# Foldable camera quadcopter

**Who it is for**
- First-time flyers aged 14 and up, who want live pictures on a phone and carry the craft in a day bag.
- Our buyer is a retail chain that reviews its range every season. Returns for broken arms and dead motors count against us.

**Volume**
- 100,000 a year.

**Size and mass**
- Take-off mass under 250 g, to stay in the lightest legal class.
- Folded with its rotors on, it fits a case of 260 × 220 × 60 mm inside.

**Flight**
- At least 7 minutes of hover per charge.
- One lithium cell, 3.7 V nominal; about 22 W in hover.
- Indoors and in calm, dry air.

**Pictures and sensing**
- One view ahead, tilted by hand from level to at least 60° down, and one straight down.
- Detects obstacles ahead and behind.

**Handling**
- Arms open and fold without tools, with at most 4 N at the arm's end, and stay open in flight.
- An open arm takes 10 N at the rotor without damage: sideways against its open stop, from above, and from below on landing.
- A rotor that hits something gives way, and the motors stop within 0.5 s.
- The battery is changed by hand, can't go in upside down, and charges from a 5 V, 500 mA USB port.
- A repair desk changes a blade or a motor with a small screwdriver and no soldering.

**Who makes it**
- A consumer-goods maker with its own toolroom, plastics, machining, sheet-metal and assembly shops. Outside suppliers cover castings, forgings, wire parts, rubber, gears, printed parts, electronics and standard hardware.

## Design

# From brief to design

## What a hover costs

My first mass budget is 180 g. Adding up the pieces gives about 209 g, so I size the drive for 209 g, or 0.51 N per rotor.

Seven minutes on one small cell calls for large, slow rotors. With shafts 200 mm apart, a 171 mm rotor leaves 29 mm between neighbours. Its ideal hover power is 0.51^1.5 / √(2 × 1.2 × 0.0229) = 1.55 W. At an assumed 56% efficiency the shaft needs 2.8 W, which is 6.8 mN·m at 3,870 rpm.

A small coreless motor, 8.5 × 20 mm, is rated at 1 mN·m. Through 71 : 9 teeth at 90% it gives 7.1 mN·m, and 11 mN·m at its 2.5 A peak. Hover takes 1.54 A per motor: 4 × 1.54 × 3.7 = 22.8 W. The video board adds 1 W. A 900 mAh cell, 7 mm thick, would save 4 g, but 80% of its 3.3 Wh lasts only 6.9 minutes. I take one of 1,100 mAh, 9 mm thick: it holds 4.07 Wh, and 80% of that lasts 8.2 minutes.

## Choices at the brief's limits

| Question | Chosen | Alternative | Why it loses |
|---|---|---|---|
| Rotor drive | Geared 171 mm rotor | 75 mm rotor on the motor shaft | Power rises as 171/75, to 52 W: about 3.7 minutes |
| Motor type | Brushed, one transistor each | Brushless, six transistors each | 24 power transistors instead of 4, though its motors would last longer |
| Arms | Folding | Fixed | 371 mm across the blades, against a 260 mm case |
| Folded pods | One behind the other | One over the other | Each is 32.5 mm deep with its motor cap: 65 mm, against 60 |
| Motor leads | Down the hinge's axis | Loop beside the hinge | The loop must follow a 145° swing and can be pinched |

## Four arms beside one waist

The front arms fold rearward through 145° and the rear arms forward through 130°, at one height. The folded rotor shafts lie 37.1 mm apart, so two pods of 18 mm radius pass with about 1 mm between them. The body narrows to 54 mm there.

A front arm hinges on the rear corner of its shoulder, and that shoulder's rear wall stays closed up to the corner. This makes the front arms a right and a left piece. The rear arm is symmetrical, so one mould serves both sides.

The blades swing 78° back and 85° ahead on pins under the hub. They yield to a knock, spinning throws them straight, and they tuck along the folded arm. The whole craft then measures about 228 × 196 × 52 mm.

## Ten newtons at the end of an arm

The rotor stands 45 mm from a front pivot and 54 mm from a rear one. A vertical 10 N makes 0.54 N·m at the rear hinge. The beam therefore runs at its full 10.5 mm depth into the knuckle, which has a pin at each end. The pins bear 13.5 mm apart, so each takes 540 / 13.5 = 40 N.

The upper pin, 4.8 mm, turns in the lower shell. The lower one, 6.4 mm, turns in the belly and is bored 4.2 mm for the leads. Folding only twists them. A screw beside each pivot ties shell and belly together. Its boss is the rear arm's open stop, and backs the wall on which a front arm stops.

## A click without a spring

A steel ball and spring would work, but adds two loose pieces at each hinge. I mould a tapered finger into the belly instead. Two bumps on the knuckle each bend it 1.2 mm, which takes about 10 N. Stress at the root is 10 × 20 / (9 × 2.8² / 6) = 17 MPa, under half of ABS's yield of about 40; wear over many folds is to be tested.

The flank that holds an arm open slopes 55°. An opening arm pushes toward the finger's root and would wedge on a steep flank, so that one slopes 30°. I estimate 0.13 N·m to open, which is 2.9 N at a front rotor.

## Gears that stay in mesh

The seats of motor and rotor bushes are moulded in one arm, so no joint can alter the 16 mm between shafts. The bushes stand 25 mm apart. Below the pod's plate only three staves grip the motor, which leaves two thirds of the can there bare in the rotor's wash.

The rotor shaft's gear end is 1.8 mm against a 1.98 mm journal, so it drops through both bushes before the gear is pressed on.

## Nose, tail and battery

The forward camera turns on two trunnions. An O-ring of 1 mm section in each 0.8 mm side gap gives the friction. A fixed second camera looks through the belly. Infrared emitters and receivers face ahead and behind.

The battery slides in at the tail, and a latch tongue in its floor holds it. Two keels under it centre its socket on the plug. Upside down, the keels would reach 21.2 mm above the ground, and the deck's underside at 20 mm stops them. Inside, the 9 mm cell leaves 2 mm under the lid, and a 3 mm foam pad squeezed into that gap holds the cell down.

## Materials and processes

At 100,000 a year, and up to 400,000 of some pieces, moulds suit every plastic piece.

| Pieces | Material | Process | What it asks of the shape |
|---|---|---|---|
| Shells, belly, fascia, roof trim, button, arms, covers, cups, caps, camera and battery cases | ABS | Injection moulding | Walls mostly 0.9 to 1.2 mm, 0.6° draft, cored bosses |
| Pinion, rotor hub | PA6 | Injection moulding | All pinion teeth in one mould half |
| Gear | Acetal | Injection moulding | Gate at the hub, so that it stays round |
| Blades | PP | Injection moulding | Thin, even sections |
| Lamp lenses | PC | Injection moulding | Polished cavity |
| Rotor shaft | Stainless steel 304 | Cold heading, tapping, grinding | Hexagon head drives the hub |
| Boards | FR4 | Etched, machine placed | Power parts on wide copper |
| Pads | Foam | Die cutting | Flat outlines |

Motors, bushes, cell, cameras, video board, connectors, lamps, sensors, O-rings and 48 screws are bought.

## Leads, assembly and service

Motor leads run down a duct behind the motor, along the beam, through the hinge and up to plugs on the flight board. Nose sensors belong to the fascia and tail sensors to the lower shell, so each harness is made up and fitted with its own piece.

1. The arms are built complete with motor, shaft and gear.
2. With the belly lying open, the video board, cameras and arms go in and the leads are laid.
3. The lower shell closes the hinges. Fascia, flight board and roof follow.
4. The battery slides in and the rotors go on last. Pips under blades and shoulders show which belongs where.

For a new motor, the body and pod are opened and the old one is unplugged. For a new blade, the hub's screw frees the rotor, and one more screw under the hub frees the blade.

## Check against the brief

| Target | Verdict |
|---|---|
| Under 250 g | Met on the 209 g estimate; to be weighed |
| Case 260 × 220 × 60 mm | Met: about 228 × 196 × 52 mm |
| 7 minutes, 3.7 V, 22 W | Time met by calculation: 0.8 × 4.07 × 60 / 23.8 = 8.2 minutes; to be tested. Power missed narrowly: the motors draw 22.8 W, or 23.8 W with the video board. The buyer must be asked to allow it, or the craft made lighter |
| Calm, dry air | Dry air needs no seals; calm air waits on the thrust reserve below |
| Tilt to 60° down, second view down | Met: 9° up to 75° down. The Wi-Fi link to a phone is to be tested |
| Obstacles ahead and behind | Fitted; range to be tested. Nothing looks sideways |
| 4 N to fold or open | About 3 N estimated; to be tested. Stays open in flight by calculation: the rotor's peak 0.011 N·m against about 0.11 N·m |
| 10 N at the rotor | To be tested: I estimate the lower pins at 0.9 of yield and the rear stop at 0.95 |
| Rotor yields, motors stop in 0.5 s | Blades yield; the controller is set to cut within 0.2 s, to be tested |
| Battery by hand, one way up, USB | Met: it draws 0.3 A of the port's 0.5 A; 1.1 Ah takes 3 hours 40 minutes or more |
| Repair without soldering | Met with screws, clips and plugs, if spare motors come with pinion, leads and plug fitted |
| 100,000 a year | The processes suit it; cavities, cycle times and assembly hours to be worked out, tools not costed |

The weak spots stay open. Thrust is an estimated 1.4 times the weight on a full cell and 1.2 on a half-empty one, so climb is modest. Late in a charge that leaves too little to catch a sinking or tilting craft before it falls on someone: a safe reserve of thrust is missed. Before release it must get motors wound for more speed in the same 8.5 × 20 mm can, proved in flight on a cell that is 80% empty. They draw more current at full thrust, so their plugs must be rated for it and the heat in their seats measured. Still to be worked out are the winding and its current, against which the leads, transistors and 15 A fuse must be checked too. The model still lacks these motors and plugs. The motor cans run at about 80 °C by estimate, inside ABS seats. ABS softens from about 90 °C, so the arms need a more heat-resistant plastic, checked for creep. Brush life isn't known: hover takes 6.8 of the rated 7.1 mN·m, and the motor's maker must state the hours it lasts there. The hinge has little strength beyond 10 N, so its lower pins and rear stops must be thickened.

design.py (build123d, millimetres) builds the pieces and their assembly, and ends with product, the parts list, where each made piece names the folder of its shop programs. Part 1 of 3:

FILE: design.py
"""Folding camera quadcopter with four geared brushed motors. The nose points to +y; the belly stands on z = 0."""

import functools
import math
from typing import NamedTuple

from build123d import *


# Moulding
WALL, ROOF_WALL, ARM_WALL, NOSE_WALL = 0.9, 1, 1, 1.1
RIB, LUG = 1, 1.2
DRAFT = 0.6
SLOPE = math.tan(math.radians(DRAFT))
CRUSH, PRESS, GLUE = 0.2, 0.03, 0.08  # interference of the motor's crush ribs and of the bushes, and play of glued seats
LEAD_IN = 0.3
DRIVER_D = 4.3  # well for a PH0 driver
WELL_D = 6.3
BODY_PILOT, BODY_CLEAR, BODY_BOSS = 1.35, 1.9, 3.8  # for 1.7 screws
SMALL_PILOT, SMALL_CLEAR, SMALL_BOSS = 1.1, 1.6, 3.2  # for 1.4 screws

# Body: levels, and the right half of each plan as (x, y, corner radius)
CHIN, SPLIT, DECK, EAVE, ROOF = 3.6, 9, 20, 29, 42.1
DECK_TOP = DECK + WALL
TAIL, CHEEK, NOSE = -74.3, 77, 94
AFT_PLAN = [(17.8, TAIL, 2), (33.6, -61, 3), (35, -26, 3), (26.8, -17.5, 2), (26.8, 26.5, 2)]
HULL_PLAN = [*AFT_PLAN, (38, 36.3, 2.5), (35.5, CHEEK, 0), (18.5, NOSE, 0)]
SPINE_PLAN = [*AFT_PLAN[:-1], (26.8, 28, 0), (20.6, 30, 0), (18.2, 48, 60), (18.2, NOSE, 0)]
FENDER_PLAN = [(15, 19.5, 0), (20.4, 19.5, 0), (40.2, 36.8, 2), (35.7, CHEEK, 0), (18.7, NOSE, 0), (15, NOSE, 0)]
JOWL_PLAN = [(20, 90.2, 0), (29.5, 87, 4), (34.8, 76, 0), (20, 76, 0)]
BELLY_CHAMFER, CHIN_BACK, JOWL_TOP = 1.5, 87, 20
TAIL_CREASE = 36
TAIL_FACETS = [[(-17, -74, TAIL_CREASE), (17, -74, TAIL_CREASE), (0, -67, 40.8)],
               [(17, -73.6, TAIL_CREASE), (26.3, -66.8, 35.7), (19.5, -66.4, 40.5)]]
DECK_END, DECK_TONGUE = 70.8, (14, 92.6)
DECK_WINDOWS, SPRUE_AT = [(15.5, -63, -37), (15.5, -34, -6), (11, 0, 24), (11, 28, 54), (7.5, 58, 78)], (0, -3)  # half width, from, to
SIDE_WINDOWS = [(19.5, 24, -16, 0), (19.5, 24, 3, 16), (14, 21, 34, 52), (23.5, 33, 35, 39.4), (27.2, 31.5, -59, -49.5)]
TUNNEL_HALF, TUNNEL_END = 17, 11
NICHE_AT, NICHE_TURN, NICHE_HALF, NICHE_DEPTH, NICHE_SILL = (27, -66.6), 40, 4, 3.2, 2.8
ROOF_SCREWS = [(25, -32), (27, 44), (12, 66.5)]
ROOF_JOINT = 30  # level at which the upper shell's bosses stand on the deck's wells
BELLY_SCREWS = [(23.5, -51), (25, 65)]
FASCIA_SCREWS, FASCIA_LUG = [(9.5, 83)], 25.7
FRONT_WIRE_HOLE, REAR_WIRE_HOLE, WAIST_WIRE_HOLE, PLUG_WINDOW = (27, 55), (27, -42), (21.5, 24), (6.5, 8.5)  # the plugs pass these
BELLY_GATE, LEADER_TURNS = (0, 6, 0), (27, 153, 207, 333)
BELLY_VENTS = [(x, 45) for x in (-6, -3, 0, 3, 6)]

# Roof trim
PANEL_HALF, PANEL_FRONT, PANEL_REAR, PANEL_SEAT = 19.6, -36.8, -68.9, 38.4
PANEL_PEGS, PEG_D = [(-11, -41), (11, -41), (0, -62)], 2
DOME_AT, DOME_RING, DOME_D = (13.6, -55), 11.8, 9.6
GRILLE_PLAN = [(6, -50, 0), (9, PANEL_FRONT, 0)]
GRILLE_SLOTS, GRILLE_PITCH = 6, 2.2
GILLS = (-5.5, -13)
SCOOP_HALF, SCOOP_REAR, SCOOP_FLOOR, SCOOP_VENTS = 15.3, 75, 35.4, 10
BUTTON_Y, BUTTON_D, BUTTON_TOP, BUTTON_FLANGE, BUTTON_TRAVEL = 52.5, 10, 41.2, 38.4, 0.25
BUTTON_LIFT = 0.5  # free under the roof, so that no stack of tolerances holds the switch down
BLISTER_AT, BLISTER_NORMAL = (27.3, 72, 35), (0.36, 0.235, 1)
BLISTER_PLAN = [(-4.4, -4, 22), (1.4, -23.5, 2.6), (6, -11, 14), (5.2, 6.5, 2), (-6, 16.6, 1.8)]
BLISTER_DOME = [(0, 1), (1.4, 0.95), (2.6, 0.78), (3.3, 0.5), (3.6, 0.15)]  # height, share of the outline

# Nose and sensors
LAMP_AT, LAMP_D, LAMP_BACK = (28.3, 22.2), 7, 76
LED_D, LED_FLANGE, LED_LEADS = 3, 1, 4  # T-1 leaded lamp
NOSE_EYE, NOSE_EYE_BACK = 24.2, 89.5
TAIL_EYE, TAIL_EYE_BACK = 29.4, -69.9
DUCT_X, DUCT_TOP, DUCT_BACK = (18.7, 23.4), 18, 85.5
EMITTER_LEVEL, DUCT_EMITTER, CRADLE_BACK = 15, sum(DUCT_X) / 2, 5.6  # in the nose ducts and the tail corners
CAMERA_PIVOT = (89.2, 11.5)
CAMERA_HALF, CAMERA_HIGH, CAMERA_FRONT, CAMERA_SEAM, CAMERA_REAR = 10.8, 7, 8.7, -2, -5  # from the pivot
CAMERA_BAY, CAMERA_RISE, CAMERA_TILT, TRUNNION_D, SADDLE_PLAY = 11.6, 9, 75, 4, 0.25
TILT_STOP = CAMERA_PIVOT[0] - (CAMERA_HIGH - (CAMERA_PIVOT[1] - CHIN) * math.cos(math.radians(CAMERA_TILT))) / math.sin(math.radians(CAMERA_TILT))
LENS_D, LENS_LONG, SENSOR_SIDE, SENSOR_LONG = 6.5, 4.4, 8.5, 4.2
LENS_SEAT = CAMERA_FRONT - 0.4 - LENS_LONG
DOWN_CAMERA_AT, DOWN_CAMERA_SEAT = (0, 71), LENS_LONG + 0.5

# Shoulders and arms; u runs out along the arm, v toward the side that it folds away from
ROTOR_SPACING = 200
FRONT_ARM, FRONT_SWEEP, REAR_ARM, REAR_SWEEP = 47, 34, 54, 39
SHOULDER_HALF, SHOULDER_TIP, SHOULDER_ROOT, SHOULDER_TOP = 11, 8, -42, 28
SHOULDER_CHAMFER, HINGE_CHAMFER = 5.5, 3.5
FOOT_TOE, FOOT_SLOT, FOOT_SLOT_END = -11.5, (1.5, 4.8), -58
FOOT_PLAN = [(-34, 3, 0), (-17, 3, 0), (FOOT_TOE + 8, 8.2, 0), (FOOT_TOE + 8, SHOULDER_HALF, 0), (-34, SHOULDER_HALF, 0)]
BEAM_HALF, BEAM_BOTTOM, BEAM_TOP = 6.5, 14, 24.5
ROOT_GUSSET, WELL_RIB = (-53, -36, -31), (18, -45)  # in the belly, behind each front shoulder: u of toe, crest and end; length and turn

# Hinges; u and v from the pivot. A rear arm turns on its centre line, a front arm on the rear corner of its shoulder
FRONT_PIVOT, FRONT_FOLD, REAR_FOLD = (2, -BEAM_HALF), 145, 130
KNUCKLE_HUB, PIVOT_PLAY = 8.8, 0.2
UPPER_PIN, UPPER_PIN_TOP, UPPER_RING = 4.8, 26.8, 7
LOWER_PIN, LOWER_PIN_END, LOWER_RING = 6.4, 10.6, 8.6
LEAD_BORE, LEAD_SLOT, FRONT_SLOT_TURN, FENCE_TOP, FENCE_BEND = 4.2, 2.2, 28, 12, -16.5  # the leads' way down the pivot's axis and along the floor
HEEL, STOP_WALL_END = SHOULDER_TIP - FRONT_PIVOT[0], 7.2  # a front arm's heel opens against the shoulder's end wall
FRONT_KNUCKLE = [(HEEL, 2 * BEAM_HALF, 0), (HEEL, 6.4, 0.8), (1, 4.2, 0), (0, 0, 0)]
FRONT_HOLLOW = [(HEEL + ARM_WALL, 2 * BEAM_HALF - ARM_WALL, 0.5), (HEEL + ARM_WALL, 2.3, 0.5), (11, ARM_WALL, 3)]
REAR_KNUCKLE, REAR_HOLLOW = [(5, BEAM_HALF, 0), (0, 4.3, 0)], [(10, BEAM_HALF - ARM_WALL, 3), (5.2, 4.8, 2), (2.8, 3.7, 0.6), (4.1, 0.6, 0)]  # one half
FRONT_BOSS, REAR_BOSS, BOSS_FOOT = (3.5, 10.6), (3, 7.8), BEAM_BOTTOM - 0.3  # the boss of the shoulder's screw is also the open stop, or stands right behind it
FRONT_POST = [(3.9, 6, 0), (HEEL, 6, 0), (HEEL, 12.6, 0), (1.5, 12.6, 1.5), (1.5, 8.6, 1.5), (3.9, 8.6, 0)]  # under the boss, and tied to the ring
REAR_POST = [(1.2, 3, 0), (2.6, 2.6, 0), (3.6, 5, 0), (6.4, 5, 0.5), (6.4, 11, 0), (0.6, 11, 0), (0.6, 6.6, 0.5), (1.9, 5.6, 0)]
BRACE_AT, BRACE_BOTTOM = 13, 19

# Detents; x runs along the finger, and is 0 abreast of the pivot, at which its nose points
FRONT_DETENT, REAR_DETENT = 5, 90 - REAR_FOLD / 2  # turn of x from u
FINGER_ROOT, FINGER_FACE, FINGER_THICK, FINGER_LEVELS, FINGER_BEND = -20.6, 6.3, (2.8, 1.7), (14.2, 23.2), 3.5
FINGER_TIP, FINGER_NOSE, FINGER_END, BUMP_TIP, BUMP_RAMP, TIP_ROUND = 4.9, -0.2, 1.8, 6.1, 60, 0.4
FOLD_RAMP, OPEN_RAMP = 55, 30  # the nose's flanks; an opening arm pushes toward the finger's root, and would wedge on a steep one
BUMP_PAST = 12  # degrees past x = 0 at either stop, where a bump still bends the finger 0.3; the finger is drawn as moulded
PILLAR_AT, PILLAR_JOINT, STRUT = (-24, 7.6), 21.4, (2.9, LOWER_RING / 2)  # the pillar that carries the finger, pegged to the roof

# Pod; x runs out along the arm from the rotor shaft
POD_R, POD_TAIL, POD_TAIL_HALF = 18, 23.3, 10
POD_BOTTOM, POD_SEAM, POD_PLATE, POD_TOP = 5.5, 22, 27.8, 30.5
GUARD_SLOT, GUARD_SLOT_ANGLE = 3, 48
SPOKES, RIM_NOTCHES, MAST_GUSSETS = range(-144, 145, 32), (96, -96), (112, -112)
CUP_TAB, CUP_TAB_FOOT, CUP_SCREWS, CUP_WELL_TOP = (-27.5, 0), 6.3, [(-18.4, -7.2), (-18.4, 7.2)], 10.5
COVER_END = -POD_TAIL - 1.2
MODULE, PINION_TEETH, GEAR_TEETH, SHIFT, BACKLASH, TIP_RADII = 0.4, 9, 71, 0.4, 0.1, (2.28, 14.42)
RATIO = GEAR_TEETH / PINION_TEETH
MOTOR_X = -MODULE * (PINION_TEETH + GEAR_TEETH) / 2
MOTOR_D, MOTOR_LONG, MOTOR_SHAFT, MOTOR_FACE = 8.5, 20, 1, 15.4  # 8520 coreless motor
TOWER_D, TOWER_TOP, CAP_TOP, WIRE_DUCT, TOWER_SLOTS = 11, 32.1, 38, (25, 3.6), (40, -40)
STAVES, AIRWAYS = (0, 113, -113), [(18, 92), (134, 226), (268, 342)]  # round the motor, under the pod's plate
CLIP_TURNS, CLIP_R, CLIP_HALF, CLIP_ROOT, CLIP_CATCH, CLIP_BITE = (72, -72), 6.5, 1.2, 36.2, POD_PLATE - 0.2, 0.5  # the motor cap's legs
PINION_FACE, GEAR_FACE, GEAR_HUB, GEAR_RIM = (9.9, 13.9), (10.4, 13.2), (9.4, 15.45), 24.8
PINION_BORE, GEAR_BORE = 0.98, 1.76  # both go on knurls
BUSH_BORE, BUSH_D, BUSH_LONG, BUSH_LEVELS = 2, 5, 2.5, (15.7, 40.5)
MAST_D = 7.6
SHAFT_D, KNURL_D, KNURL_TOP, HEAD_AF, HEAD_LEVELS = 1.98, 1.8, 15, 3, (43.1, 48.2)
SHAFT_THREAD, SHAFT_DRILL = (1.6, 3.5), (1.25, 4.2)  # M1.6: diameter and depth

# Rotor; x runs out along a blade, y toward its leading edge
ROTOR_R, HUB_TOP, HUB_PLATE, HUB_OVAL, HUB_STEM, HUB_SEAT = 85, 51, 48.6, (8.4, 5.6), 5.6, 49.4
BLADE_PIVOT, BLADE_PIN, BLADE_EYE, PIN_END, BLADE_PLAY = 6.3, 3, 6.2, 46.4, 0.2
BLADE_PLAN = [(5, 2.7, 0), (20, 10.6, 25), (ROTOR_R + 0.4, 6, 5.5), (ROTOR_R + 0.4, -7.6, 5.5), (25, -19.2, 9), (16, -10.7, 25), (4.4, -2.3, 0)]
BLADE_ROWS = [(2, 48, 1, 1.6), (13, 47.4, 13, 1.45), (24, 48.6, 18, 1.35), (35, 48.4, 16.6, 1.25), (46, 48, 14, 1.15),
              (57, 47.8, 11.8, 1.1), (68, 47.8, 10, 1), (79, 47.8, 8.8, 0.95), (90, 47.8, 8, 0.9)]  # radius, height, pitch, thickness; at rest the blade hangs lower, by its eye's play
BLADE_CAMBER, BLADE_EDGE, BLADE_SPAN = 65, 0.75, (-21, 13)
BLADE_POSE, BLADE_SWING = 45, (-78, 85)
PIPS, PIP_D, PIP_PITCH, PIP_AT = {1: 1, -1: 2}, 1.6, 3, -9  # one under each anticlockwise blade and its shoulder, two under the clockwise ones

# Battery
CAP_HALF, CAP_TOP_EDGE, CAP_BACK, CAP_EYE = 16.8, 34.8, -72.5, (3.9, 4.8)
CAP_SLOT_X, CAP_SLOT_Z = (7.9, 10.3), (11.6, 27.7)
TRAY_HALF, TRAY_BOTTOM, TRAY_TOP, TRAY_FRONT, RAIL_X = 16.7, 3.4, 18.8, 10.8, 11
KEEL_BOTTOM, KEEL_REAR, KEEL_PLAY, RAIL_RAMP = 1.9, -14, 0.1, 6
LATCH_HALF, LATCH_THICK, LATCH_ROOT, LATCH_BARB, LATCH_END, LATCH_BITE = 6, 1.6, -39, -55, -70.2, 0.8
LATCH_PLAY, LATCH_LIFT = 0.3, 6.2  # behind the barb, and in degrees until its post meets the lid
THUMB_PAD, THUMB_FACE, THUMB_RIBS, THUMB_OPENING = 12, 0.5, 5, 16
CELL_SIZE, CELL_AT, CELL_PLAY = (30, 52, 9), (0, -38, 7.8), 0.5  # 903050 pouch cell with its protection circuit
CELL_PAD, BARO_PAD, PAD_CORNER = (20, 36, 3), (6, 6, 5), 1  # the lid squeezes the cell's pad to 2
CHARGE_BOARD, CHARGE_AT, CHARGE_SCREWS = (30, 19.4), (0, -0.4, 8.2), [(-12, -6.8), (12, -6.8)]
CELL_PADS_Y, CHARGE_LAMP_X = -7.4, 7.6
USB_Y, USB_HALF, USB_HIGH = 2.6, 4.4, 3.4  # opening for a USB Micro-B socket
BLADE_PITCH, PLUG_FACE, PLUG_AXIS, PLUG_HALF, PLUG_HIGH, PLUG_FLANGE = 4.6, 11.2, 12.1, 5.5, 5.8, (13, 14.2)

# Boards; places are (x, y) in the aircraft
BOARD_THICK, BOARD_CORNER = 1, 1
FLIGHT_BOARD, FLIGHT_AT = (36, 58), (0, 32, 24.4)
FLIGHT_TOP = FLIGHT_AT[2] + BOARD_THICK
FLIGHT_SCREWS = [(15, 6), (15, 58)]
FRONT_MOTOR_PLUG, REAR_MOTOR_PLUG = (15.3, 52.5), (15.3, 11.5)
NOSE_PLUG, TAIL_PLUG, VIDEO_PLUG, RECEIVER_PLUG = (0, 58), (0, 5.7), (15.3, 32), (-15.3, 32)
POWER_PADS_Y, BARO_AT, BARO_HIGH, ANTENNA_AT = PLUG_FACE + 3, (-4.5, 44), 1, (8, 58.6)
MOTOR_PLUG, SIGNAL_PLUG_HIGH, SWITCH_BODY, SWITCH_HIGH = (4.5, 4.2, 1.55), 5.7, 3.6, 5  # Pico-EZmate, PicoBlade, 6 mm tact switch
VIDEO_BOARD, VIDEO_AT, VIDEO_SCREWS = (28, 30), (0, 45, 4.5), [(-11.5, 32.5), (11.5, 57.5)]

SUB, AND = Mode.SUBTRACT, Mode.INTERSECT
UP = (Align.CENTER, Align.CENTER, Align.MIN)
AHEAD = Plane((0, 0, 0), (-1, 0, 0), (0, 1, 0)).location  # sketches across the body, raised toward the nose
ABEAM = Plane.YZ.location  # sketches in side view, raised to the right


class Corner(NamedTuple):
    """One of the four arms: side is 1 on the right, end is 1 at the front."""

    name: str
    side: int
    end: int

    @property
    def length(self):
        return FRONT_ARM if self.end > 0 else REAR_ARM

    @property
    def hand(self):
        """1 where the rotor turns anticlockwise from above, and the shoulder is closed on its anticlockwise side."""
        return self.side * self.end

    @property
    def shaft(self):
        return Pos(self.side * ROTOR_SPACING / 2, self.end * ROTOR_SPACING / 2)

    @property
    def pod(self):
        sweep = self.end * (FRONT_SWEEP if self.end > 0 else REAR_SWEEP)
        return self.shaft * Rot(0, 0, sweep if self.side > 0 else 180 - sweep)

    @property
    def shoulder(self):
        return self.pod * Pos(-self.length, 0)

    @property
    def knuckle(self):
        """The pivot in the arm's own coordinates."""
        u, v = FRONT_PIVOT if self.end > 0 else (0, 0)
        return Pos(u - self.length, v * self.hand)

    @property
    def pivot(self):
        return self.pod * self.knuckle

    @property
    def fold(self):
        return FRONT_FOLD if self.end > 0 else REAR_FOLD

    @property
    def boss(self):
        u, v = FRONT_BOSS if self.end > 0 else REAR_BOSS
        return self.pivot * Pos(u, v * self.hand)

    @property
    def slot_turn(self):
        return FRONT_SLOT_TURN if self.end > 0 else 0

    @property
    def detent_turn(self):
        return FRONT_DETENT if self.end > 0 else REAR_DETENT

    @property
    def detent(self):
        return self.pivot * Rot(0, 0, self.hand * self.detent_turn)

    @property
    def pillar(self):
        return self.detent * Pos(PILLAR_AT[0], PILLAR_AT[1] * self.hand)

    @property
    def rotor(self):
        return self.shaft * Rot(0, 0, -self.hand * BLADE_POSE)

    def handed(self, plan):
        return [(u, v * self.hand, r) for u, v, r in plan]


CORNERS = [Corner("front right", 1, 1), Corner("front left", -1, 1), Corner("rear left", -1, -1), Corner("rear right", 1, -1)]
NICHES = [Pos(s * NICHE_AT[0], NICHE_AT[1]) * Rot(0, 0, s * NICHE_TURN) for s in (1, -1)]  # y runs into the body


# Sketches and features that the pieces share

def polar(r, angle):
    return r * math.cos(math.radians(angle)), r * math.sin(math.radians(angle))


def pairs(places):
    return [(s * x, y) for x, y in places for s in (1, -1)]


def both(half):
    return [*half, *((-x, y, r) for x, y, r in reversed(half))]


def rect(x0, x1, y0, y1, r=0.0):
    return [(x0, y0, r), (x1, y0, r), (x1, y1, r), (x0, y1, r)]


def outline(plan, inset=0.0):
    """The face through corners (x, y, radius), with every side moved in by inset."""
    if sum(a[0] * b[1] - b[0] * a[1] for a, b in zip(plan, plan[1:] + plan[:1])) < 0:
        plan = plan[::-1]
    points, turns = [Vector(x, y) for x, y, _ in plan], []
    for k, here in enumerate(points):
        come, go = (here - points[k - 1]).normalized(), (points[(k + 1) % len(points)] - here).normalized()
        turn = math.atan2(come.cross(go).Z, come.dot(go))
        inward = Vector(0, 0, 1).cross(come + go).normalized()
        corner = here + inward * (inset / math.cos(turn / 2))
        radius = max(plan[k][2] - math.copysign(1, turn) * inset, 0.2) if plan[k][2] else 0
        reach, bulge = radius * abs(math.tan(turn / 2)), math.copysign(radius / math.cos(turn / 2) - radius, turn)
        turns.append((corner - come * reach, corner + inward * bulge, corner + go * reach, radius))
    edges = []
    for (start, middle, end, radius), following in zip(turns, turns[1:] + turns[:1]):
        edges += [Edge.make_three_point_arc(start, middle, end)] if radius else []
        edges.append(Edge.make_line(end, following[0]))
    return Face(Wire(edges))


def stepped(plan, levels, at=Location(), mode=Mode.ADD):
    """The plan lofted straight through levels (height, inset)."""
    return loft([at * Pos(0, 0, z) * outline(plan, inset) for z, inset in levels], ruled=True, mode=mode)


def drafted(plan, z0, z1, inset=0.0, at=Location(), mode=Mode.ADD, draft=1):
    """The plan extruded from z0 to z1; it narrows on the way (draft 1), widens (-1) or stays (0)."""
    if not draft:
        return extrude(at * Pos(0, 0, z0) * outline(plan, inset), z1 - z0, dir=Plane(at).z_dir, mode=mode)
    return stepped(plan, [(z0, inset), (z1, inset + draft * SLOPE * abs(z1 - z0))], at, mode)


def block(length, width, z0, z1, at=Location(), mode=Mode.ADD, r=0.0):
    drafted(rect(-length / 2, length / 2, -width / 2, width / 2, r), z0, z1, at=at, mode=mode, draft=0)


def gusset(foot, top, z0, z1, at=Location()):
    """A rib that shrinks from one plan to another as it rises."""
    return loft([at * Pos(0, 0, z0) * outline(foot, -SLOPE * (z1 - z0)), at * Pos(0, 0, z1) * outline(top)], ruled=True)


def posts(places, d, z0, z1, at=Location(), mode=Mode.ADD, draft=1, tip=None):
    """Round posts or holes, d across at z0, and drafted toward z1 or ending tip across."""
    high = abs(z1 - z0)
    tip = d - 2 * draft * SLOPE * high if tip is None else tip
    with Locations([at * Pos(x, y, z0) * Rot(0 if z1 > z0 else 180, 0, 0) for x, y in places]):
        return Cone(d / 2, tip / 2, high, align=UP, mode=mode) if tip != d else Cylinder(d / 2, high, align=UP, mode=mode)


def holes(places, d, z0, z1, at=Location()):
    return posts(places, d, z0, z1, at, SUB, draft=0)


def lead_ins(places, d, mouth, inward, at=Location()):
    """Chamfers the mouths of holes that run from a level, up (1) or down (-1)."""
    return posts(places, d + 2 * LEAD_IN, mouth, mouth + inward * (LEAD_IN + 0.1), at, SUB, tip=d - 0.2)


def sector(r, a0, a1):
    return [(0, 0, 0), (*polar(r, a0), 0), (*polar(r, (a0 + a1) / 2), 0), (*polar(r, a1), 0)]


def mirrored(plan, side):
    return [(side * x, y, r) for x, y, r in plan]


CENTRE = [(0, 0)]
HULL = both(HULL_PLAN)


# Upper shell and its trim

def crown(y):
    """Height of the roof's centre line."""
    return ROOF - (0.0003 * y * y if y < 0 else 11.3 * (y / NOSE) ** 4.5)


def spine_height(x, y):
    return crown(y) - 0.0007 * x * x


def haunch_height(x, y):
    return crown(min(y, 40)) - 0.3 - 0.6 * (abs(x) - 20.5) - 0.004 * (abs(x) - 20.5) ** 2


def fender_height(x, y):
    width, drop = 26.5 - 0.1 * y, 9.8 - 0.046 * y
    return crown(y) - 0.6 - drop * (max(abs(x) - 17, 0) / width) ** 2.3


def under(height, xs, ys, inset, base):
    """The solid between a level and a roof surface that is sunk by inset, lofted through sections across the body."""
    sections = []
    for y in ys:
        steep = [math.hypot(1, height(x + 0.5, y) - height(x - 0.5, y), height(x, y + 0.5) - height(x, y - 0.5)) for x in xs]
        top = [Vector(x, y, height(x, y) - inset * s) for x, s in zip(xs, steep)]
        rest = [top[-1], Vector(xs[-1], y, base), Vector(xs[0], y, base), top[0]]
        sections.append(Wire([Edge.make_spline(top, parameters=list(range(len(xs)))), *map(Edge.make_line, rest, rest[1:])]))
    return Solid.make_loft(sections)


@functools.cache
def roof_form(inset=0.0):
    """Spine, haunches and fenders as one solid, inset all round; with an inset it runs on below the eave."""
    bottom, sides = EAVE - inset, inset + SLOPE * (EAVE - SPLIT)
    with BuildPart() as fender:
        add(under(fender_height, range(14, 43, 4), range(17, 98, 8), inset, 10))
        drafted(FENDER_PLAN, bottom, ROOF + 2, sides, mode=AND)
    with BuildPart() as roof:
        add(under(spine_height, range(-38, 39, 19), range(-79, 98, 11), inset, 10))
        drafted(both(SPINE_PLAN), bottom, ROOF + 2, sides, mode=AND)
        slope = under(haunch_height, range(17, 42, 6), range(-80, 41, 15), inset, 50)
        add([slope, slope.mirror(Plane.YZ)], mode=SUB)
        for k, side in ((0, 1), (1, 1), (1, -1)):
            a, b, c = (Vector(side * x, y, z) for x, y, z in TAIL_FACETS[k])
            split(bisect_by=Plane(a, z_dir=(b - a).cross(c - a) * side).offset(-inset), keep=Keep.BOTTOM)
        add([fender.part, fender.part.mirror(Plane.YZ)])
    return roof.part


def blister_seat(side):
    x, y, z = BLISTER_AT
    a, b, c = BLISTER_NORMAL
    return Plane((side * x, y, z), (c, 0, -side * a), (side * a, b, c)).location


@functools.cache
def roof_body(inset=0.0):
    """The roof form less the seats of the panel, the blisters and the scoop."""
    with BuildPart() as roof:
        add(roof_form(inset))
        drafted(rect(-PANEL_HALF, PANEL_HALF, TAIL - 5, PANEL_FRONT), PANEL_SEAT - inset, ROOF + 2, -0.2 - inset, mode=SUB, draft=-1)
        drafted(rect(-SCOOP_HALF, SCOOP_HALF, SCOOP_REAR, 88, 2), SCOOP_FLOOR - inset, ROOF, -inset, mode=SUB, draft=-1)
        for side in (1, -1):
            stepped(mirrored(BLISTER_PLAN, side), [(-inset, -0.1 - 0.6 * inset), (4, -2.2 - 1.1 * inset)], blister_seat(side), SUB)
    return roof.part


ROOF_TABS = [(25.55, 4), (32.75, -50), (33.6, 50)]  # inner face of the lower shell's wall


@functools.cache
def make_upper_shell():
    with BuildPart() as fittings:
        posts(pairs(ROOF_SCREWS), BODY_BOSS, ROOF_JOINT, ROOF, draft=-1)
        posts(pairs(ROOF_SCREWS), BODY_PILOT + 0.05, ROOF_JOINT, ROOF, mode=SUB, tip=BODY_PILOT - 0.1)
        posts([(0, BUTTON_Y)], BUTTON_D + 3.4, BUTTON_FLANGE + BUTTON_LIFT, ROOF, draft=-1)
        for x, y in pairs(ROOF_TABS):
            drafted(rect(x, x - math.copysign(2.4, x), y - RIB / 2, y + RIB / 2), EAVE - 2, ROOF, draft=-1)  # locate the shell
        posts([BARO_AT], 4, FLIGHT_TOP + BARO_PAD[2] - 0.5, ROOF, draft=-1)  # squeezes the foam 30% over the barometer
        posts([BARO_AT], 4 - 2 * WALL, FLIGHT_TOP + BARO_PAD[2] - 0.5, ROOF, mode=SUB)
    with BuildPart() as room:
        add(roof_body(ROOF_WALL))
        add(fittings.part, mode=SUB)
    with BuildPart() as shell:
        add(roof_body())
        for x, y in pairs(ROOF_TABS):
            drafted(rect(x, x - math.copysign(2.4, x), y - RIB / 2, y + RIB / 2), EAVE - 2, EAVE, draft=-1)
        add(room.part, mode=SUB)
        drafted(rect(-TUNNEL_HALF, TUNNEL_HALF, TAIL - 2, CAP_BACK), EAVE - 1, CAP_TOP_EDGE + 0.2, mode=SUB)
        holes([(0, BUTTON_Y)], BUTTON_D + 0.4, BUTTON_FLANGE - 1, ROOF + 1)
        posts([(0, BUTTON_Y)], BUTTON_D + 0.4, BUTTON_TOP - 0.9, ROOF, mode=SUB, tip=BUTTON_D + 5)
        pitch = 2 * (SCOOP_HALF - 1.6) / SCOOP_VENTS
        for k in range(SCOOP_VENTS):
            x = (k - (SCOOP_VENTS - 1) / 2) * pitch
            drafted(rect(x - 0.8, x + 0.8, SCOOP_REAR - 0.3, SCOOP_REAR + 1.4), SCOOP_FLOOR - 2, ROOF, mode=SUB, draft=0)
        for side in (1, -1):
            holes([(side * BLISTER_AT[0] + side * x, BLISTER_AT[1] + y) for x, y in ((1, -9), (0.3, -2), (-0.6, 5))], 5.6, EAVE + 1, ROOF)  # under the blister
            for y in GILLS:
                drafted([(side * 21.8, y + 1.6, 0.5), (side * 21.8, y - 0.4, 0.5), (side * 25, y - 1.6, 0.5), (side * 25, y + 0.4, 0.5)], 35, ROOF, mode=SUB, draft=0)
        window = both([(8, PANEL_FRONT - 1.4, 2), (8, -44, 1), (15, -44, 2), (15, -59, 2)])
        drafted(window, PANEL_SEAT - 2, PANEL_SEAT + 0.5, mode=SUB, draft=0)
        holes(PANEL_PEGS, PEG_D + GLUE, PANEL_SEAT - 2, PANEL_SEAT + 0.5)
    return shell.part


@functools.cache
def make_roof_panel():
    floor, domes = PANEL_SEAT + 1.1, pairs([DOME_AT])
    ring = crown(DOME_AT[1]) + 0.3
    with BuildPart() as panel:
        add(roof_form())
        drafted(rect(-PANEL_HALF, PANEL_HALF, PANEL_REAR, PANEL_FRONT), PANEL_SEAT, ROOF + 1, mode=AND)
        drafted([(-7.5, floor, 0), (7.5, floor, 0), (10.5, floor + 3, 0), (-10.5, floor + 3, 0)], TAIL, PANEL_FRONT + 1, at=AHEAD, mode=SUB, draft=0)
        drafted(both(GRILLE_PLAN), PANEL_SEAT, crown(PANEL_FRONT) - 0.5, 0.05)
        for k in range(GRILLE_SLOTS):
            x = (k - (GRILLE_SLOTS - 1) / 2) * GRILLE_PITCH
            drafted(rect(x - 0.55, x + 0.55, -45 if abs(x) > 5 else -48.8, PANEL_FRONT - 1), PANEL_SEAT - 1, ROOF, mode=SUB, draft=0)
        posts(domes, DOME_RING, PANEL_SEAT, ring)
        holes(domes, DOME_D + 0.8, ring - 0.6, ring + 1)
        with BuildSketch(Plane.XZ) as dome:
            with BuildLine():
                TangentArc((0, 2), (DOME_D / 2, 0), tangent=(1, 0))
                Polyline((DOME_D / 2, 0), (0, 0), (0, 2))
            make_face()
        cap = revolve(axis=Axis.Z, mode=Mode.PRIVATE)
        add([Pos(x, y, ring - 0.6) * cap for x, y in domes])
        posts(domes, 8, PANEL_SEAT, ring - 0.6, mode=SUB, tip=4.5)  # cores the domes
        for side in (1, -1):
            core = [(10.8, -47.8, 1), (18.3, -47.8, 1), (18.3, PANEL_FRONT - 1.3, 1), (12.8, PANEL_FRONT - 1.3, 1), (12.8, -43, 1), (10.8, -43, 0.8)]
            drafted(mirrored(core, side), PANEL_SEAT, floor + 0.6, mode=SUB)
        posts(PANEL_PEGS, PEG_D, PANEL_SEAT, PANEL_SEAT - 1.8, draft=0)
    return panel.part


def blister_dome(side, wall):
    plan = outline(mirrored(BLISTER_PLAN, side), wall)
    middle = plan.center()
    shrink = 1 - wall / BLISTER_DOME[-1][0]
    return loft([Pos(0, 0, high * shrink) * plan.scale(share, about=middle) for high, share in BLISTER_DOME], mode=Mode.PRIVATE)


@functools.cache
def make_right_blister():
    with BuildPart() as blister:
        add(blister_dome(1, 0))
        add(blister_dome(1, ROOF_WALL + 0.2), mode=SUB)
    return blister.part


@functools.cache
def make_left_blister():
    with BuildPart() as blister:
        add(make_right_blister())
        mirror(about=Plane.YZ, mode=Mode.REPLACE)
    return blister.part


@functools.cache
def make_button():
    with BuildPart() as button:
        posts(CENTRE, BUTTON_D, BUTTON_FLANGE, BUTTON_TOP)
        chamfer(button.edges().sort_by(Axis.Z)[-1], 0.4)
        posts(CENTRE, BUTTON_D + 2.6, BUTTON_FLANGE - RIB, BUTTON_FLANGE)
        posts(CENTRE, 6.6, BUTTON_TOP, BUTTON_TOP - 0.4, mode=SUB, tip=4.4)
        posts(CENTRE, BUTTON_D - 2.2, BUTTON_FLANGE - RIB, BUTTON_TOP - 1.5, mode=SUB)
        posts(CENTRE, 2.8, BUTTON_TOP - 1.5, FLIGHT_TOP + SWITCH_HIGH)
    return button.part


# Lower shell, belly and fascia

PIVOTS = [tuple(corner.pivot.position)[:2] for corner in CORNERS]
PILLARS = [tuple(corner.pillar.position)[:2] for corner in CORNERS]
BOSSES = [tuple(corner.boss.position)[:2] for corner in CORNERS]


def shoulder_plan(corner):
    tip, half, far = SHOULDER_TIP, SHOULDER_HALF, SHOULDER_CHAMFER
    near = HINGE_CHAMFER if corner.end > 0 else far
    return corner.handed([(SHOULDER_ROOT, -half, 0), (tip - near, -half, 0), (tip, near - half, 0), (tip, half - far, 0), (tip - far, half, 0), (SHOULDER_ROOT, half, 0)])


def cut_out(corner):
    """The way that an arm sweeps out of its shoulder; the folded arm stops on its inner end."""
    # A front shoulder is closed up to its corner, which the round knuckle fills
    lean = SLOPE * (BEAM_BOTTOM - SPLIT) + 0.02
    inner, outer = (lean, STOP_WALL_END) if corner.end > 0 else (BEAM_HALF + lean, BEAM_HALF + lean)
    (a, b), (c, d) = polar(inner, -corner.fold - 90), polar(24, -corner.fold)
    return corner.handed([(0, outer, 0), (a, b, 0), (a + c, b + d, 0), (14, b + d, 0), (14, outer, 0)])


def shoulder_room(corner, inset=WALL):
    """The hollow of one shoulder: open to the body below the deck, and closed by the body's wall above it."""
    with BuildPart() as room:
        stepped(shoulder_plan(corner), [(SPLIT, inset), (SHOULDER_TOP - 2 - inset / 3, inset + 0.18), (SHOULDER_TOP - inset, 1.5 + inset / 2)], corner.shoulder)
        drafted(HULL, DECK + WALL - inset, EAVE, WALL - inset + 0.1, mode=SUB, draft=-1)
    return room.part


def hinge_room(corner):
    """What an arm and its two bumps sweep."""
    with BuildPart() as room:
        drafted(cut_out(corner), SPLIT, BEAM_TOP + 0.4, at=corner.pivot)
        posts(CENTRE, 2 * BUMP_TIP + 0.8, SPLIT, BEAM_TOP + 0.4, corner.pivot)
    return room.part


def stop_boss(corner):
    with BuildPart() as boss:
        posts(CENTRE, BODY_BOSS + 0.1, BOSS_FOOT, SHOULDER_TOP, corner.boss, draft=-1)
        add(shoulder_room(corner, WALL / 2), mode=AND)
    return boss.part


def cradle_slot(place):
    """The round-bottomed slot in which a corner emitter lies, and the way down to it through the deck."""
    with BuildPart() as slot:
        posts([(0, EMITTER_LEVEL)], LED_D + GLUE, NICHE_DEPTH - 0.6, CRADLE_BACK + 0.6, place * AHEAD, draft=0)
        drafted(rect(-(LED_D + GLUE) / 2, (LED_D + GLUE) / 2, NICHE_DEPTH - 0.6, CRADLE_BACK + 0.6), EMITTER_LEVEL, DECK, at=place, draft=-1)
        drafted(rect(-2.2, 2.2, 1.3, CRADLE_BACK + LED_FLANGE + LED_LEADS + 0.5), DECK, DECK_TOP, at=place, draft=0)
    return slot.part


def niche(depth=0.0, side=0.0, outside=-1.0):
    return rect(-NICHE_HALF - side, NICHE_HALF + side, outside, NICHE_DEPTH + depth)


def saddle(side):
    return rect(side * CAMERA_BAY, side * (CAMERA_BAY + LUG), CAMERA_PIVOT[0] - 4, DECK_TONGUE[1] - 0.3)


def open_nose(mode=SUB):
    half, front = DECK_TONGUE
    nose = both([(half, front, 0), (half, DECK_END + 3, 0), (half + 3, DECK_END, 0), (33, DECK_END, 0), (33, CHEEK - 0.1, 0), (42, CHEEK - 0.1, 0), (42, NOSE + 2, 0)])
    stepped(nose, [(SPLIT, 0), (EAVE, -SLOPE * (EAVE - SPLIT))], mode=mode)


def battery_door():
    return rect(-TUNNEL_HALF, TUNNEL_HALF, TAIL - 2, CAP_BACK)


@functools.cache
def make_lower_shell():
    ring_foot, ceiling = BEAM_TOP + 0.25, SHOULDER_TOP - WALL
    with BuildPart() as shell:
        drafted(HULL, SPLIT, EAVE)
        for corner in CORNERS:
            stepped(shoulder_plan(corner), [(SPLIT, 0), (SHOULDER_TOP - 2, 0.18), (SHOULDER_TOP, 1.5)], corner.shoulder)
        drafted(HULL, DECK_TOP, EAVE + 1, WALL + 0.2, mode=SUB, draft=-1)
        drafted(HULL, SPLIT, DECK, WALL, mode=SUB)
        add([shoulder_room(corner) for corner in CORNERS], mode=SUB)
        # Open nose and tail
        open_nose()
        drafted(rect(-4.4, 4.4, NOSE_EYE_BACK - 2, NOSE, 1), DECK - 1, DECK_TOP + 1, mode=SUB, draft=0)
        for side in (1, -1):
            drafted(rect(side * (TUNNEL_HALF + 0.1), side * (TUNNEL_HALF + RIB), TAIL + 1, TUNNEL_END), DECK - 3, DECK, draft=-1)  # guide the battery
        drafted(battery_door(), SPLIT, EAVE, mode=SUB, draft=-1)
        # Hinges: the stop's boss, and a ring for each arm's upper pin, ribbed to the peg in the finger's pillar
        add([hinge_room(corner) for corner in CORNERS], mode=SUB)
        add([stop_boss(corner) for corner in CORNERS])
        posts(BOSSES, BODY_PILOT + 0.1, BOSS_FOOT, ceiling - 1, mode=SUB)
        posts(PIVOTS, UPPER_RING, ring_foot, ceiling, draft=-1)
        posts(PILLARS, BODY_BOSS, PILLAR_JOINT, ceiling, draft=-1)
        for corner in CORNERS:
            along = corner.pillar.position - corner.pivot.position
            drafted(rect(0, along.length, -WALL / 2, WALL / 2), ring_foot, ceiling, at=Plane(corner.pivot.position, along, (0, 0, 1)).location, draft=0)
        holes(PIVOTS, UPPER_PIN + PIVOT_PLAY, ring_foot, ceiling)
        lead_ins(PIVOTS, UPPER_PIN + PIVOT_PLAY, ring_foot, 1)
        posts(PILLARS, BODY_BOSS - 2 * WALL, PILLAR_JOINT, ceiling, mode=SUB)
        # Corner windows with the emitters' cradles, and camera saddles
        for place in NICHES:
            drafted(niche(RIB + 0.2, RIB, 0.6), SPLIT, DECK, at=place, draft=-1)
            drafted(rect(-2.6, 2.6, NICHE_DEPTH, CRADLE_BACK), EMITTER_LEVEL - 2.6, DECK, at=place, draft=-1)
            drafted(niche(), SPLIT, DECK, at=place, mode=SUB)
        add([cradle_slot(place) for place in NICHES], mode=SUB)
        for side in (1, -1):
            drafted(saddle(side), CAMERA_PIVOT[1], DECK, draft=-1)
        holes([CAMERA_PIVOT], TRUNNION_D + SADDLE_PLAY, -20, 20, ABEAM)
        # Bosses, posts and wells
        posts(pairs(BELLY_SCREWS), BODY_BOSS, SPLIT, DECK, draft=-1)
        posts(pairs(BELLY_SCREWS), BODY_PILOT + 0.05, SPLIT, SPLIT + 7, mode=SUB)
        posts(pairs(ROOF_SCREWS), WELL_D, ROOF_JOINT, DECK_TOP, draft=-1)
        posts(pairs(ROOF_SCREWS), DRIVER_D, ROOF_JOINT - WALL, DECK, mode=SUB, draft=-1)
        holes(pairs(ROOF_SCREWS), BODY_CLEAR, DECK, ROOF_JOINT)
        for places, top in ((FLIGHT_SCREWS, FLIGHT_AT[2]), (FASCIA_SCREWS, FASCIA_LUG)):
            posts(pairs(places), SMALL_BOSS, top, DECK_TOP, draft=-1)
            holes(pairs(places), SMALL_PILOT, top - 3.6, top)
        drafted(rect(-2.7, 2.7, TAIL_EYE_BACK - 2.2, TAIL_EYE_BACK), DECK_TOP, TAIL_EYE)
        holes([(0, TAIL_EYE)], LED_D + GLUE, TAIL_EYE_BACK - 3, TAIL_EYE_BACK + 1, AHEAD)
        # Ways for the leads
        for x, y in pairs([FRONT_WIRE_HOLE, REAR_WIRE_HOLE, WAIST_WIRE_HOLE]):
            block(*PLUG_WINDOW, DECK, DECK_TOP, Pos(x, y), SUB, 1)
        for half, y0, y1 in DECK_WINDOWS:
            drafted(rect(-half, half, y0, y1, 3), DECK, DECK_TOP, mode=SUB, draft=0)
        for window in SIDE_WINDOWS:
            for side in (1, -1):
                drafted(mirrored(rect(*window, 2), side), DECK, DECK_TOP, mode=SUB, draft=0)
        posts([SPRUE_AT], 2.4, DECK_TOP, ROOF_JOINT, tip=2.2)  # sprue stub
    return shell.part


def front_sill(corner):
    """The low wall that closes a front shoulder's cut-out under the arm."""
    with BuildPart() as sill:
        drafted(shoulder_plan(corner), SPLIT, BEAM_BOTTOM - 0.3, at=corner.shoulder)
        drafted(cut_out(corner), SPLIT, BEAM_BOTTOM, 0.15, corner.pivot, AND)
        drafted(corner.handed(rect(-1, HEEL - 1.4, 2.8, 9)), SPLIT, BEAM_BOTTOM, at=corner.pivot, mode=SUB, draft=-1)
    return sill.part


def screw_post(corner):
    """Carries the shoulder's boss; it is forked round the screw where the shell's wall leaves no room."""
    plan, toward_wall = (FRONT_POST, 0) if corner.end > 0 else (REAR_POST, 45)
    with BuildPart() as post:
        drafted(corner.handed(plan), BOSS_FOOT, SPLIT, at=corner.pivot, draft=-1)
        drafted(shoulder_plan(corner), SPLIT, BOSS_FOOT, WALL + 0.1, corner.shoulder, AND)
        half = BODY_CLEAR / 2
        drafted([(-half, -half, half - 0.05), (3, -half, 0), (3, half, 0), (-half, half, half - 0.05)], SPLIT, BOSS_FOOT,
                -0.02, corner.boss * Rot(0, 0, corner.hand * toward_wall), SUB, draft=-1)
    return post.part


def lead_fence(corner):
    """Keeps the motor's leads on the shoulder's floor, clear of the cut-out and of the shell's rim."""
    inside = WALL + 0.1 - SHOULDER_HALF
    with BuildPart() as fence:
        drafted(corner.handed(rect(PILLAR_AT[0], -3, -LEAD_SLOT / 2 - RIB, -LEAD_SLOT / 2)), SPLIT, FENCE_TOP, at=corner.detent, draft=0)
        drafted(shoulder_plan(corner), SPLIT, FENCE_TOP, WALL + 0.1, corner.shoulder, AND, draft=0)
        drafted(corner.handed(rect(SHOULDER_ROOT + 2, FENCE_BEND, inside, inside + RIB)), SPLIT, FENCE_TOP, at=corner.shoulder, draft=0)
        drafted(HULL, SPLIT, FENCE_TOP, -1, mode=SUB, draft=0)
    return fence.part


def root_ribs(corner):
    """Brace the belly's wall where a front shoulder's floor pulls on it: a gusset in line with the fence, and a rib from the screw's well."""
    (toe, crest, end), (length, turn), (x, y) = ROOT_GUSSET, WELL_RIB, BELLY_SCREWS[1]
    inside = WALL + 0.1 - SHOULDER_HALF
    with BuildPart() as ribs:
        gusset(*(corner.handed(rect(u, end, inside, inside + WALL)) for u in (toe, crest)), WALL, SPLIT, corner.shoulder)
        drafted(rect(0, corner.side * length, -WALL / 2, WALL / 2), SPLIT, WALL, at=Pos(corner.side * x, y) * Rot(0, 0, corner.side * turn), draft=-1)
        add(belly_form(WALL / 2), mode=AND)
    return ribs.part


def rear_foot(corner, inset=0.0):
    """The foot under a rear shoulder, beside the body."""
    top = SPLIT - WALL
    with BuildPart() as foot:
        drafted(corner.handed(FOOT_PLAN), SPLIT, inset, inset, corner.shoulder)
        split(bisect_by=Plane(corner.shoulder * Plane((FOOT_TOE, 0, 0), z_dir=(top, 0, -5)).location).offset(-inset), keep=Keep.BOTTOM)
    return foot.part


def foot_slot(side):
    return rect(side * 34.4, side * 40.4, *FOOT_SLOT)


def chin():
    return rect(-42, 42, CHEEK - 0.1, NOSE + 2)


def chin_slope(inset=0.0):
    return Plane((0, CHIN_BACK, 0), z_dir=(0, -(CHIN - 0.8), NOSE - CHIN_BACK)).offset(inset)


def belly_form(inset=0.0):
    """The belly's pan with its jowls, chamfered below and sloped up to the chin."""
    lean = SLOPE * (SPLIT - BELLY_CHAMFER)
    levels = [(inset, lean + BELLY_CHAMFER + 0.2 * inset), (BELLY_CHAMFER + 0.2 * inset, lean + inset), (SPLIT, inset)]
    with BuildPart() as pan:
        for plan in (HULL, JOWL_PLAN, mirrored(JOWL_PLAN, -1)):
            stepped(plan, levels)
        split(bisect_by=chin_slope(inset))
    return pan.part


def tooth(tip, foot, left, right, x=0.0):
    """A rounded tooth that stands on the line y = foot and reaches to (x, tip), from its left flank to its right one, each at its own slope."""
    out, aside = polar(TIP_ROUND / math.cos(math.radians(left + right) / 2), (right - left) / 2)
    apex = tip + math.copysign(out - TIP_ROUND, tip - foot)
    before, after = (abs(apex - foot) / math.tan(math.radians(ramp)) for ramp in (left, right))
    return [(x + aside - before, foot, 0), (x + aside, apex, TIP_ROUND), (x + aside + after, foot, 0)]


def finger_plan():
    """A detent finger from above. It tapers from a blended root, and takes 10 N to bend the 1.2 that a bump needs: 17 MPa."""
    (*nose, foot), (stout, slim) = tooth(FINGER_TIP, FINGER_FACE, FOLD_RAMP, OPEN_RAMP, FINGER_NOSE), FINGER_THICK
    lip = FINGER_FACE - (foot[0] - FINGER_END) * math.tan(math.radians(OPEN_RAMP))
    return [(FINGER_ROOT - 1, FINGER_FACE - 1.6, 0), (FINGER_ROOT + 0.6, FINGER_FACE, 1.5), *nose, (FINGER_END, lip, 0), (FINGER_END, FINGER_FACE + slim, 0.4),
            (FINGER_ROOT + 0.6, FINGER_FACE + stout, 1.5), (FINGER_ROOT - 1, FINGER_FACE + stout + 1.5, 0)]


def finger_window(corner):
    """The opening in the shoulder's floor through which the mould reaches the finger's underside."""
    rear, front, (stout, slim) = FINGER_ROOT - 0.1, FINGER_END + 0.4, FINGER_THICK
    plan = [(rear, STRUT[1], 0), (front, STRUT[1], 0), (front, FINGER_FACE + slim + 0.2, 0), (rear, FINGER_FACE + stout + 0.9, 0)]
    return drafted(corner.handed(plan), SPLIT - WALL, FINGER_LEVELS[0], at=corner.detent, mode=Mode.PRIVATE)


def hinge_floor(corner):
    """What stands on a shoulder's floor: the ring for the arm's lower pin, the screw's post, a strut to the pillar, and the finger."""
    (x, y), (low, high), half = PILLAR_AT, FINGER_LEVELS, FINGER_ROOT - PILLAR_AT[0]
    ring_top, web_top = BEAM_BOTTOM - 0.05, BEAM_BOTTOM - 0.3
    with BuildPart() as finger:
        drafted(corner.handed(finger_plan()), low, high, at=corner.detent)
        posts(CENTRE, 2 * FINGER_FACE - 0.2, high, high - 1.6, corner.pivot, SUB, tip=2 * FINGER_TIP - 0.2)  # leads the bump in
    with BuildPart() as floor:
        posts(CENTRE, LOWER_RING, ring_top, SPLIT, corner.pivot, draft=-1)
        drafted(corner.handed(rect(x + 2, 1.6, STRUT[0], STRUT[1] + 0.2)), web_top, SPLIT, at=corner.detent, draft=-1)
        pillar = [(x - half, y - half, half - 0.1), (x + half, y - half, 0), (x + half, y + half, 0.6), (x - half, y + half, half - 0.1)]
        drafted(corner.handed(pillar), high, SPLIT, at=corner.detent, draft=-1)
        add([finger.part, screw_post(corner), lead_fence(corner)])
        if corner.end > 0:
            add(front_sill(corner))
        posts(CENTRE, LOWER_PIN + PIVOT_PLAY, ring_top, SPLIT, corner.pivot, SUB)
        lead_ins(CENTRE, LOWER_PIN + PIVOT_PLAY, ring_top, -1, corner.pivot)
        drafted(rect(-LOWER_RING, 0, 0.1 - LEAD_SLOT / 2, LEAD_SLOT / 2 - 0.1), SPLIT, BEAM_BOTTOM, at=corner.detent, mode=SUB, draft=-1)
    return floor.part


def camera_bay():
    return rect(-CAMERA_BAY + 0.3, CAMERA_BAY - 0.3, TILT_STOP + 0.04, NOSE + 2)

@functools.cache
def make_belly():
    rear = [corner for corner in CORNERS if corner.end < 0]
    plug_foot, pocket, pocket_top = PLUG_AXIS - PLUG_HIGH / 2 - 0.2, PLUG_HALF + 3, PLUG_AXIS + 2
    ridge, rail_top = LATCH_BARB - LATCH_PLAY, TRAY_BOTTOM - 0.05
    with BuildPart() as belly:
        add(belly_form())
        for corner in CORNERS:
            drafted(shoulder_plan(corner), SPLIT, SPLIT - WALL, at=corner.shoulder)
        add([rear_foot(corner) for corner in rear])
        add([rear_foot(corner, WALL) for corner in rear], mode=SUB)
        add(belly_form(WALL), mode=SUB)
        for side in (1, -1):
            drafted(foot_slot(side), TAIL, FOOT_SLOT_END, at=AHEAD, mode=SUB, draft=0)
        drafted(chin(), CHIN, SPLIT, mode=SUB, draft=-1)
        # Hinges, and the pips that tell each rotor's hand
        add([hinge_floor(corner) for corner in CORNERS])
        add([finger_window(corner) for corner in CORNERS], mode=SUB)
        posts(PILLARS, DRIVER_D, PILLAR_JOINT - WALL, SPLIT - WALL, mode=SUB, draft=-1)
        holes(BOSSES, BODY_CLEAR, SPLIT - WALL, SPLIT)
        holes(PILLARS, BODY_BOSS + 0.15, PILLAR_JOINT, FINGER_LEVELS[1])
        lead_ins(PILLARS, BODY_BOSS + 0.15, FINGER_LEVELS[1], -1)
        for corner in CORNERS:
            posts([(PIP_AT - k * PIP_PITCH, 0) for k in range(PIPS[corner.hand])], PIP_D, SPLIT - WALL, SPLIT - WALL - 0.4, corner.detent, tip=PIP_D - 0.6)
        # Battery tunnel, rails, latch ridge and plug seat
        for side in (1, -1):
            drafted(rect(side * (TUNNEL_HALF + 0.1), side * (TUNNEL_HALF + RIB), TAIL + 1.2, TUNNEL_END), SPLIT - 2.5, WALL, draft=-1)
            rail = [(CAP_BACK, WALL, 0), (TUNNEL_END - 1, WALL, 0), (TUNNEL_END - 1, rail_top, 0), (CAP_BACK + RAIL_RAMP, rail_top, 0), (CAP_BACK, WALL + 0.5, 0)]
            drafted(rail, side * RAIL_X, side * (RAIL_X + RIB), at=ABEAM, draft=0)
            drafted(saddle(side), CAMERA_PIVOT[1], WALL, draft=-1)
            gusset(*(rect(side * (pocket - 0.1 - RIB), side * (pocket - 0.1), PLUG_FLANGE[1] + 0.4, PLUG_FLANGE[1] + y) for y in (13, 1.4)), WALL, PLUG_AXIS + 1)
        split(bisect_by=chin_slope())
        drafted(battery_door(), 0, SPLIT, mode=SUB, draft=-1)
        drafted(rect(-THUMB_OPENING / 2, THUMB_OPENING / 2, TAIL - 3, ridge - 1.5, 2), 0, WALL, mode=SUB, draft=0)
        drafted(rect(-THUMB_OPENING / 2, THUMB_OPENING / 2, ridge - 1.5, ridge), WALL, TRAY_BOTTOM - 0.2, draft=0)
        drafted(rect(-pocket, pocket, PLUG_FLANGE[0] - LUG, PLUG_FLANGE[1] + LUG), pocket_top, WALL, draft=-1)
        stepped(rect(-PLUG_HALF - 1.5, PLUG_HALF + 1.5, *PLUG_FLANGE), [(plug_foot - 5, -0.03), (pocket_top - 0.8, -0.13), (pocket_top, -0.45)], mode=SUB)
        stepped(rect(-PLUG_HALF, PLUG_HALF, PLUG_FACE, PLUG_FACE + 6), [(plug_foot, -0.1), (pocket_top - 0.8, -0.15), (pocket_top, -0.45)], mode=SUB)
        for turn in LEADER_TURNS:
            drafted(rect(-1.7, 1.7, 0, 60), WALL, WALL + 0.7, at=Pos(BELLY_GATE) * Rot(0, 0, turn))  # lead the melt along the floor to the shoulders
        # Corner windows and camera bay
        for place in NICHES:
            drafted(niche(RIB + 0.2, RIB, 0.9), SPLIT, WALL, at=place, draft=-1)
            drafted(niche(), SPLIT, NICHE_SILL, at=place, mode=SUB)
        holes([CAMERA_PIVOT], TRUNNION_D + SADDLE_PLAY, -20, 20, ABEAM)
        drafted(rect(-CAMERA_BAY, CAMERA_BAY, TILT_STOP - LUG, TILT_STOP + 1), CHIN, WALL, draft=-1)  # ends the camera's tilt
        drafted(camera_bay(), 0, SPLIT, mode=SUB, draft=-1)
        # Ribs, wells, posts, lens sleeve and vents
        add([root_ribs(corner) for corner in CORNERS if corner.end > 0])
        posts(pairs(BELLY_SCREWS), WELL_D, SPLIT, WALL, draft=-1)
        posts(pairs(BELLY_SCREWS), DRIVER_D, SPLIT - WALL, 0, mode=SUB, draft=-1)
        holes(pairs(BELLY_SCREWS), BODY_CLEAR, 0, SPLIT)
        holes(pairs(ROOF_SCREWS), DRIVER_D, 0, WALL)
        posts(pairs(VIDEO_SCREWS), SMALL_BOSS, VIDEO_AT[2], WALL, draft=-1)
        holes(VIDEO_SCREWS, SMALL_PILOT, VIDEO_AT[2] - 3.6, VIDEO_AT[2])
        posts([DOWN_CAMERA_AT], LENS_D + 2 * RIB + 0.2, DOWN_CAMERA_SEAT, WALL, draft=-1)
        holes([DOWN_CAMERA_AT], LENS_D + GLUE, DOWN_CAMERA_SEAT - 2.6, DOWN_CAMERA_SEAT)
        posts([DOWN_CAMERA_AT], LENS_D + 0.2, DOWN_CAMERA_SEAT - 2.6, 0, mode=SUB, draft=-1)
        lead_ins([DOWN_CAMERA_AT], LENS_D, DOWN_CAMERA_SEAT, -1)
        for x, y in BELLY_VENTS:
            drafted(rect(x - 0.7, x + 0.7, y - 9, y + 9, 0.6), 0, WALL, mode=SUB, draft=0)
    return belly.part


def fascia_form(inset=0.0):
    with BuildPart() as form:
        drafted(HULL, 0, EAVE + 1, inset + 0.1, draft=0)
        for side in (1, -1):
            jowl = outline(mirrored(JOWL_PLAN, side), inset + 0.1)
            loft([Pos(0, 0, CHIN) * jowl, Pos(0, -5, JOWL_TOP) * jowl], ruled=True)
        for side in (1, -1):
            drafted(rect(side * DUCT_X[0], side * DUCT_X[1], -2, DUCT_TOP), DUCT_BACK - inset, NOSE + 1, -inset, AHEAD, SUB, draft=-1)
    return form.part


@functools.cache
def make_fascia():
    lamps = pairs([LAMP_AT])
    with BuildPart() as room:
        add(fascia_form(NOSE_WALL))
        posts(lamps, LAMP_D + 2 * LUG, CHEEK, NOSE, AHEAD, SUB, draft=-1)
    with BuildPart() as fascia:
        add(fascia_form())
        add(room.part, mode=SUB)
        drafted(rect(-42, 42, CHIN + 0.05, EAVE - 0.05), CHEEK, NOSE + 1, at=AHEAD, mode=AND)
        holes(lamps, LAMP_D + GLUE, CHEEK, CHEEK + 2.5, AHEAD)
        posts(lamps, LAMP_D + GLUE + 0.04, CHEEK + 2.5, NOSE, AHEAD, SUB, draft=-1)
        drafted(rect(-CAMERA_BAY, CAMERA_BAY, -3, CAMERA_PIVOT[1] + CAMERA_HIGH + 0.7, 2.6), NOSE - 3, NOSE + 1, -0.1, AHEAD, SUB, draft=0)
        posts([(0, NOSE_EYE)], 7.2, NOSE_EYE_BACK, NOSE - 1, AHEAD, draft=-1)
        holes([(0, NOSE_EYE)], LED_D + GLUE, NOSE_EYE_BACK, NOSE, AHEAD)
        lead_ins([(0, NOSE_EYE)], LED_D, NOSE_EYE_BACK, 1, AHEAD)
        posts([(0, NOSE_EYE)], 4.6, NOSE - 1.8, NOSE, AHEAD, SUB, tip=5.6)
        holes(pairs([(DUCT_EMITTER, EMITTER_LEVEL)]), LED_D + GLUE, DUCT_BACK - NOSE_WALL, DUCT_BACK, AHEAD)
        for x, y in pairs(FASCIA_SCREWS):
            drafted(rect(x - 2.6, x + 2.6, FASCIA_LUG, FASCIA_LUG + LUG), y - 2.6, NOSE - 1, at=AHEAD, draft=-1)
        holes(pairs(FASCIA_SCREWS), SMALL_CLEAR, FASCIA_LUG - 1, FASCIA_LUG + 2)
    return fascia.part


@functools.cache
def make_lamp_lens():
    """Along z from its back; the face is cut to the cheek's angle."""
    reach = NOSE + 18.5 - LAMP_AT[0] - LAMP_BACK
    with BuildPart() as lens:
        posts(CENTRE, LAMP_D, 0, CHEEK + 2.5 - LAMP_BACK, draft=0)
        posts(CENTRE, LAMP_D, CHEEK + 2.5 - LAMP_BACK, reach + LAMP_D)
        split(bisect_by=Plane((0, 0, reach), z_dir=(1, 0, 1)), keep=Keep.BOTTOM)
        posts(CENTRE, LAMP_D + 1.4, 0, CHEEK - LAMP_BACK, draft=0)
        holes(CENTRE, LED_D + GLUE, 0, 2.7)
        lead_ins(CENTRE, LED_D, 0, 1)
        posts(CENTRE, LED_D + GLUE, 2.7, 5.4, mode=SUB, tip=2.4)
    return lens.part


# Camera; the origin is on its pivot

CAMERA_PLAN = rect(-CAMERA_HALF, CAMERA_HALF, -CAMERA_HIGH, CAMERA_HIGH, 3)


@functools.cache
def make_camera_housing():
    with BuildPart() as housing:
        stepped(CAMERA_PLAN, [(CAMERA_SEAM, 0.03), (0, 0), (CAMERA_FRONT - 0.7, 0.09), (CAMERA_FRONT, 0.8)], AHEAD)
        posts(CENTRE, TRUNNION_D, -CAMERA_BAY - 2, CAMERA_BAY + 2, ABEAM, draft=0)
        drafted(CAMERA_PLAN, CAMERA_SEAM, CAMERA_FRONT - NOSE_WALL, NOSE_WALL, AHEAD, SUB)
        posts(CENTRE, LENS_D + 2 * RIB + 0.2, LENS_SEAT, CAMERA_FRONT - NOSE_WALL, AHEAD, draft=-1)
        holes(CENTRE, LENS_D + GLUE, LENS_SEAT, LENS_SEAT + 2.6, AHEAD)
        lead_ins(CENTRE, LENS_D, LENS_SEAT, 1, AHEAD)
        posts(CENTRE, LENS_D + 0.2, LENS_SEAT + 2.6, CAMERA_FRONT, AHEAD, SUB, draft=-1)
    return housing.part
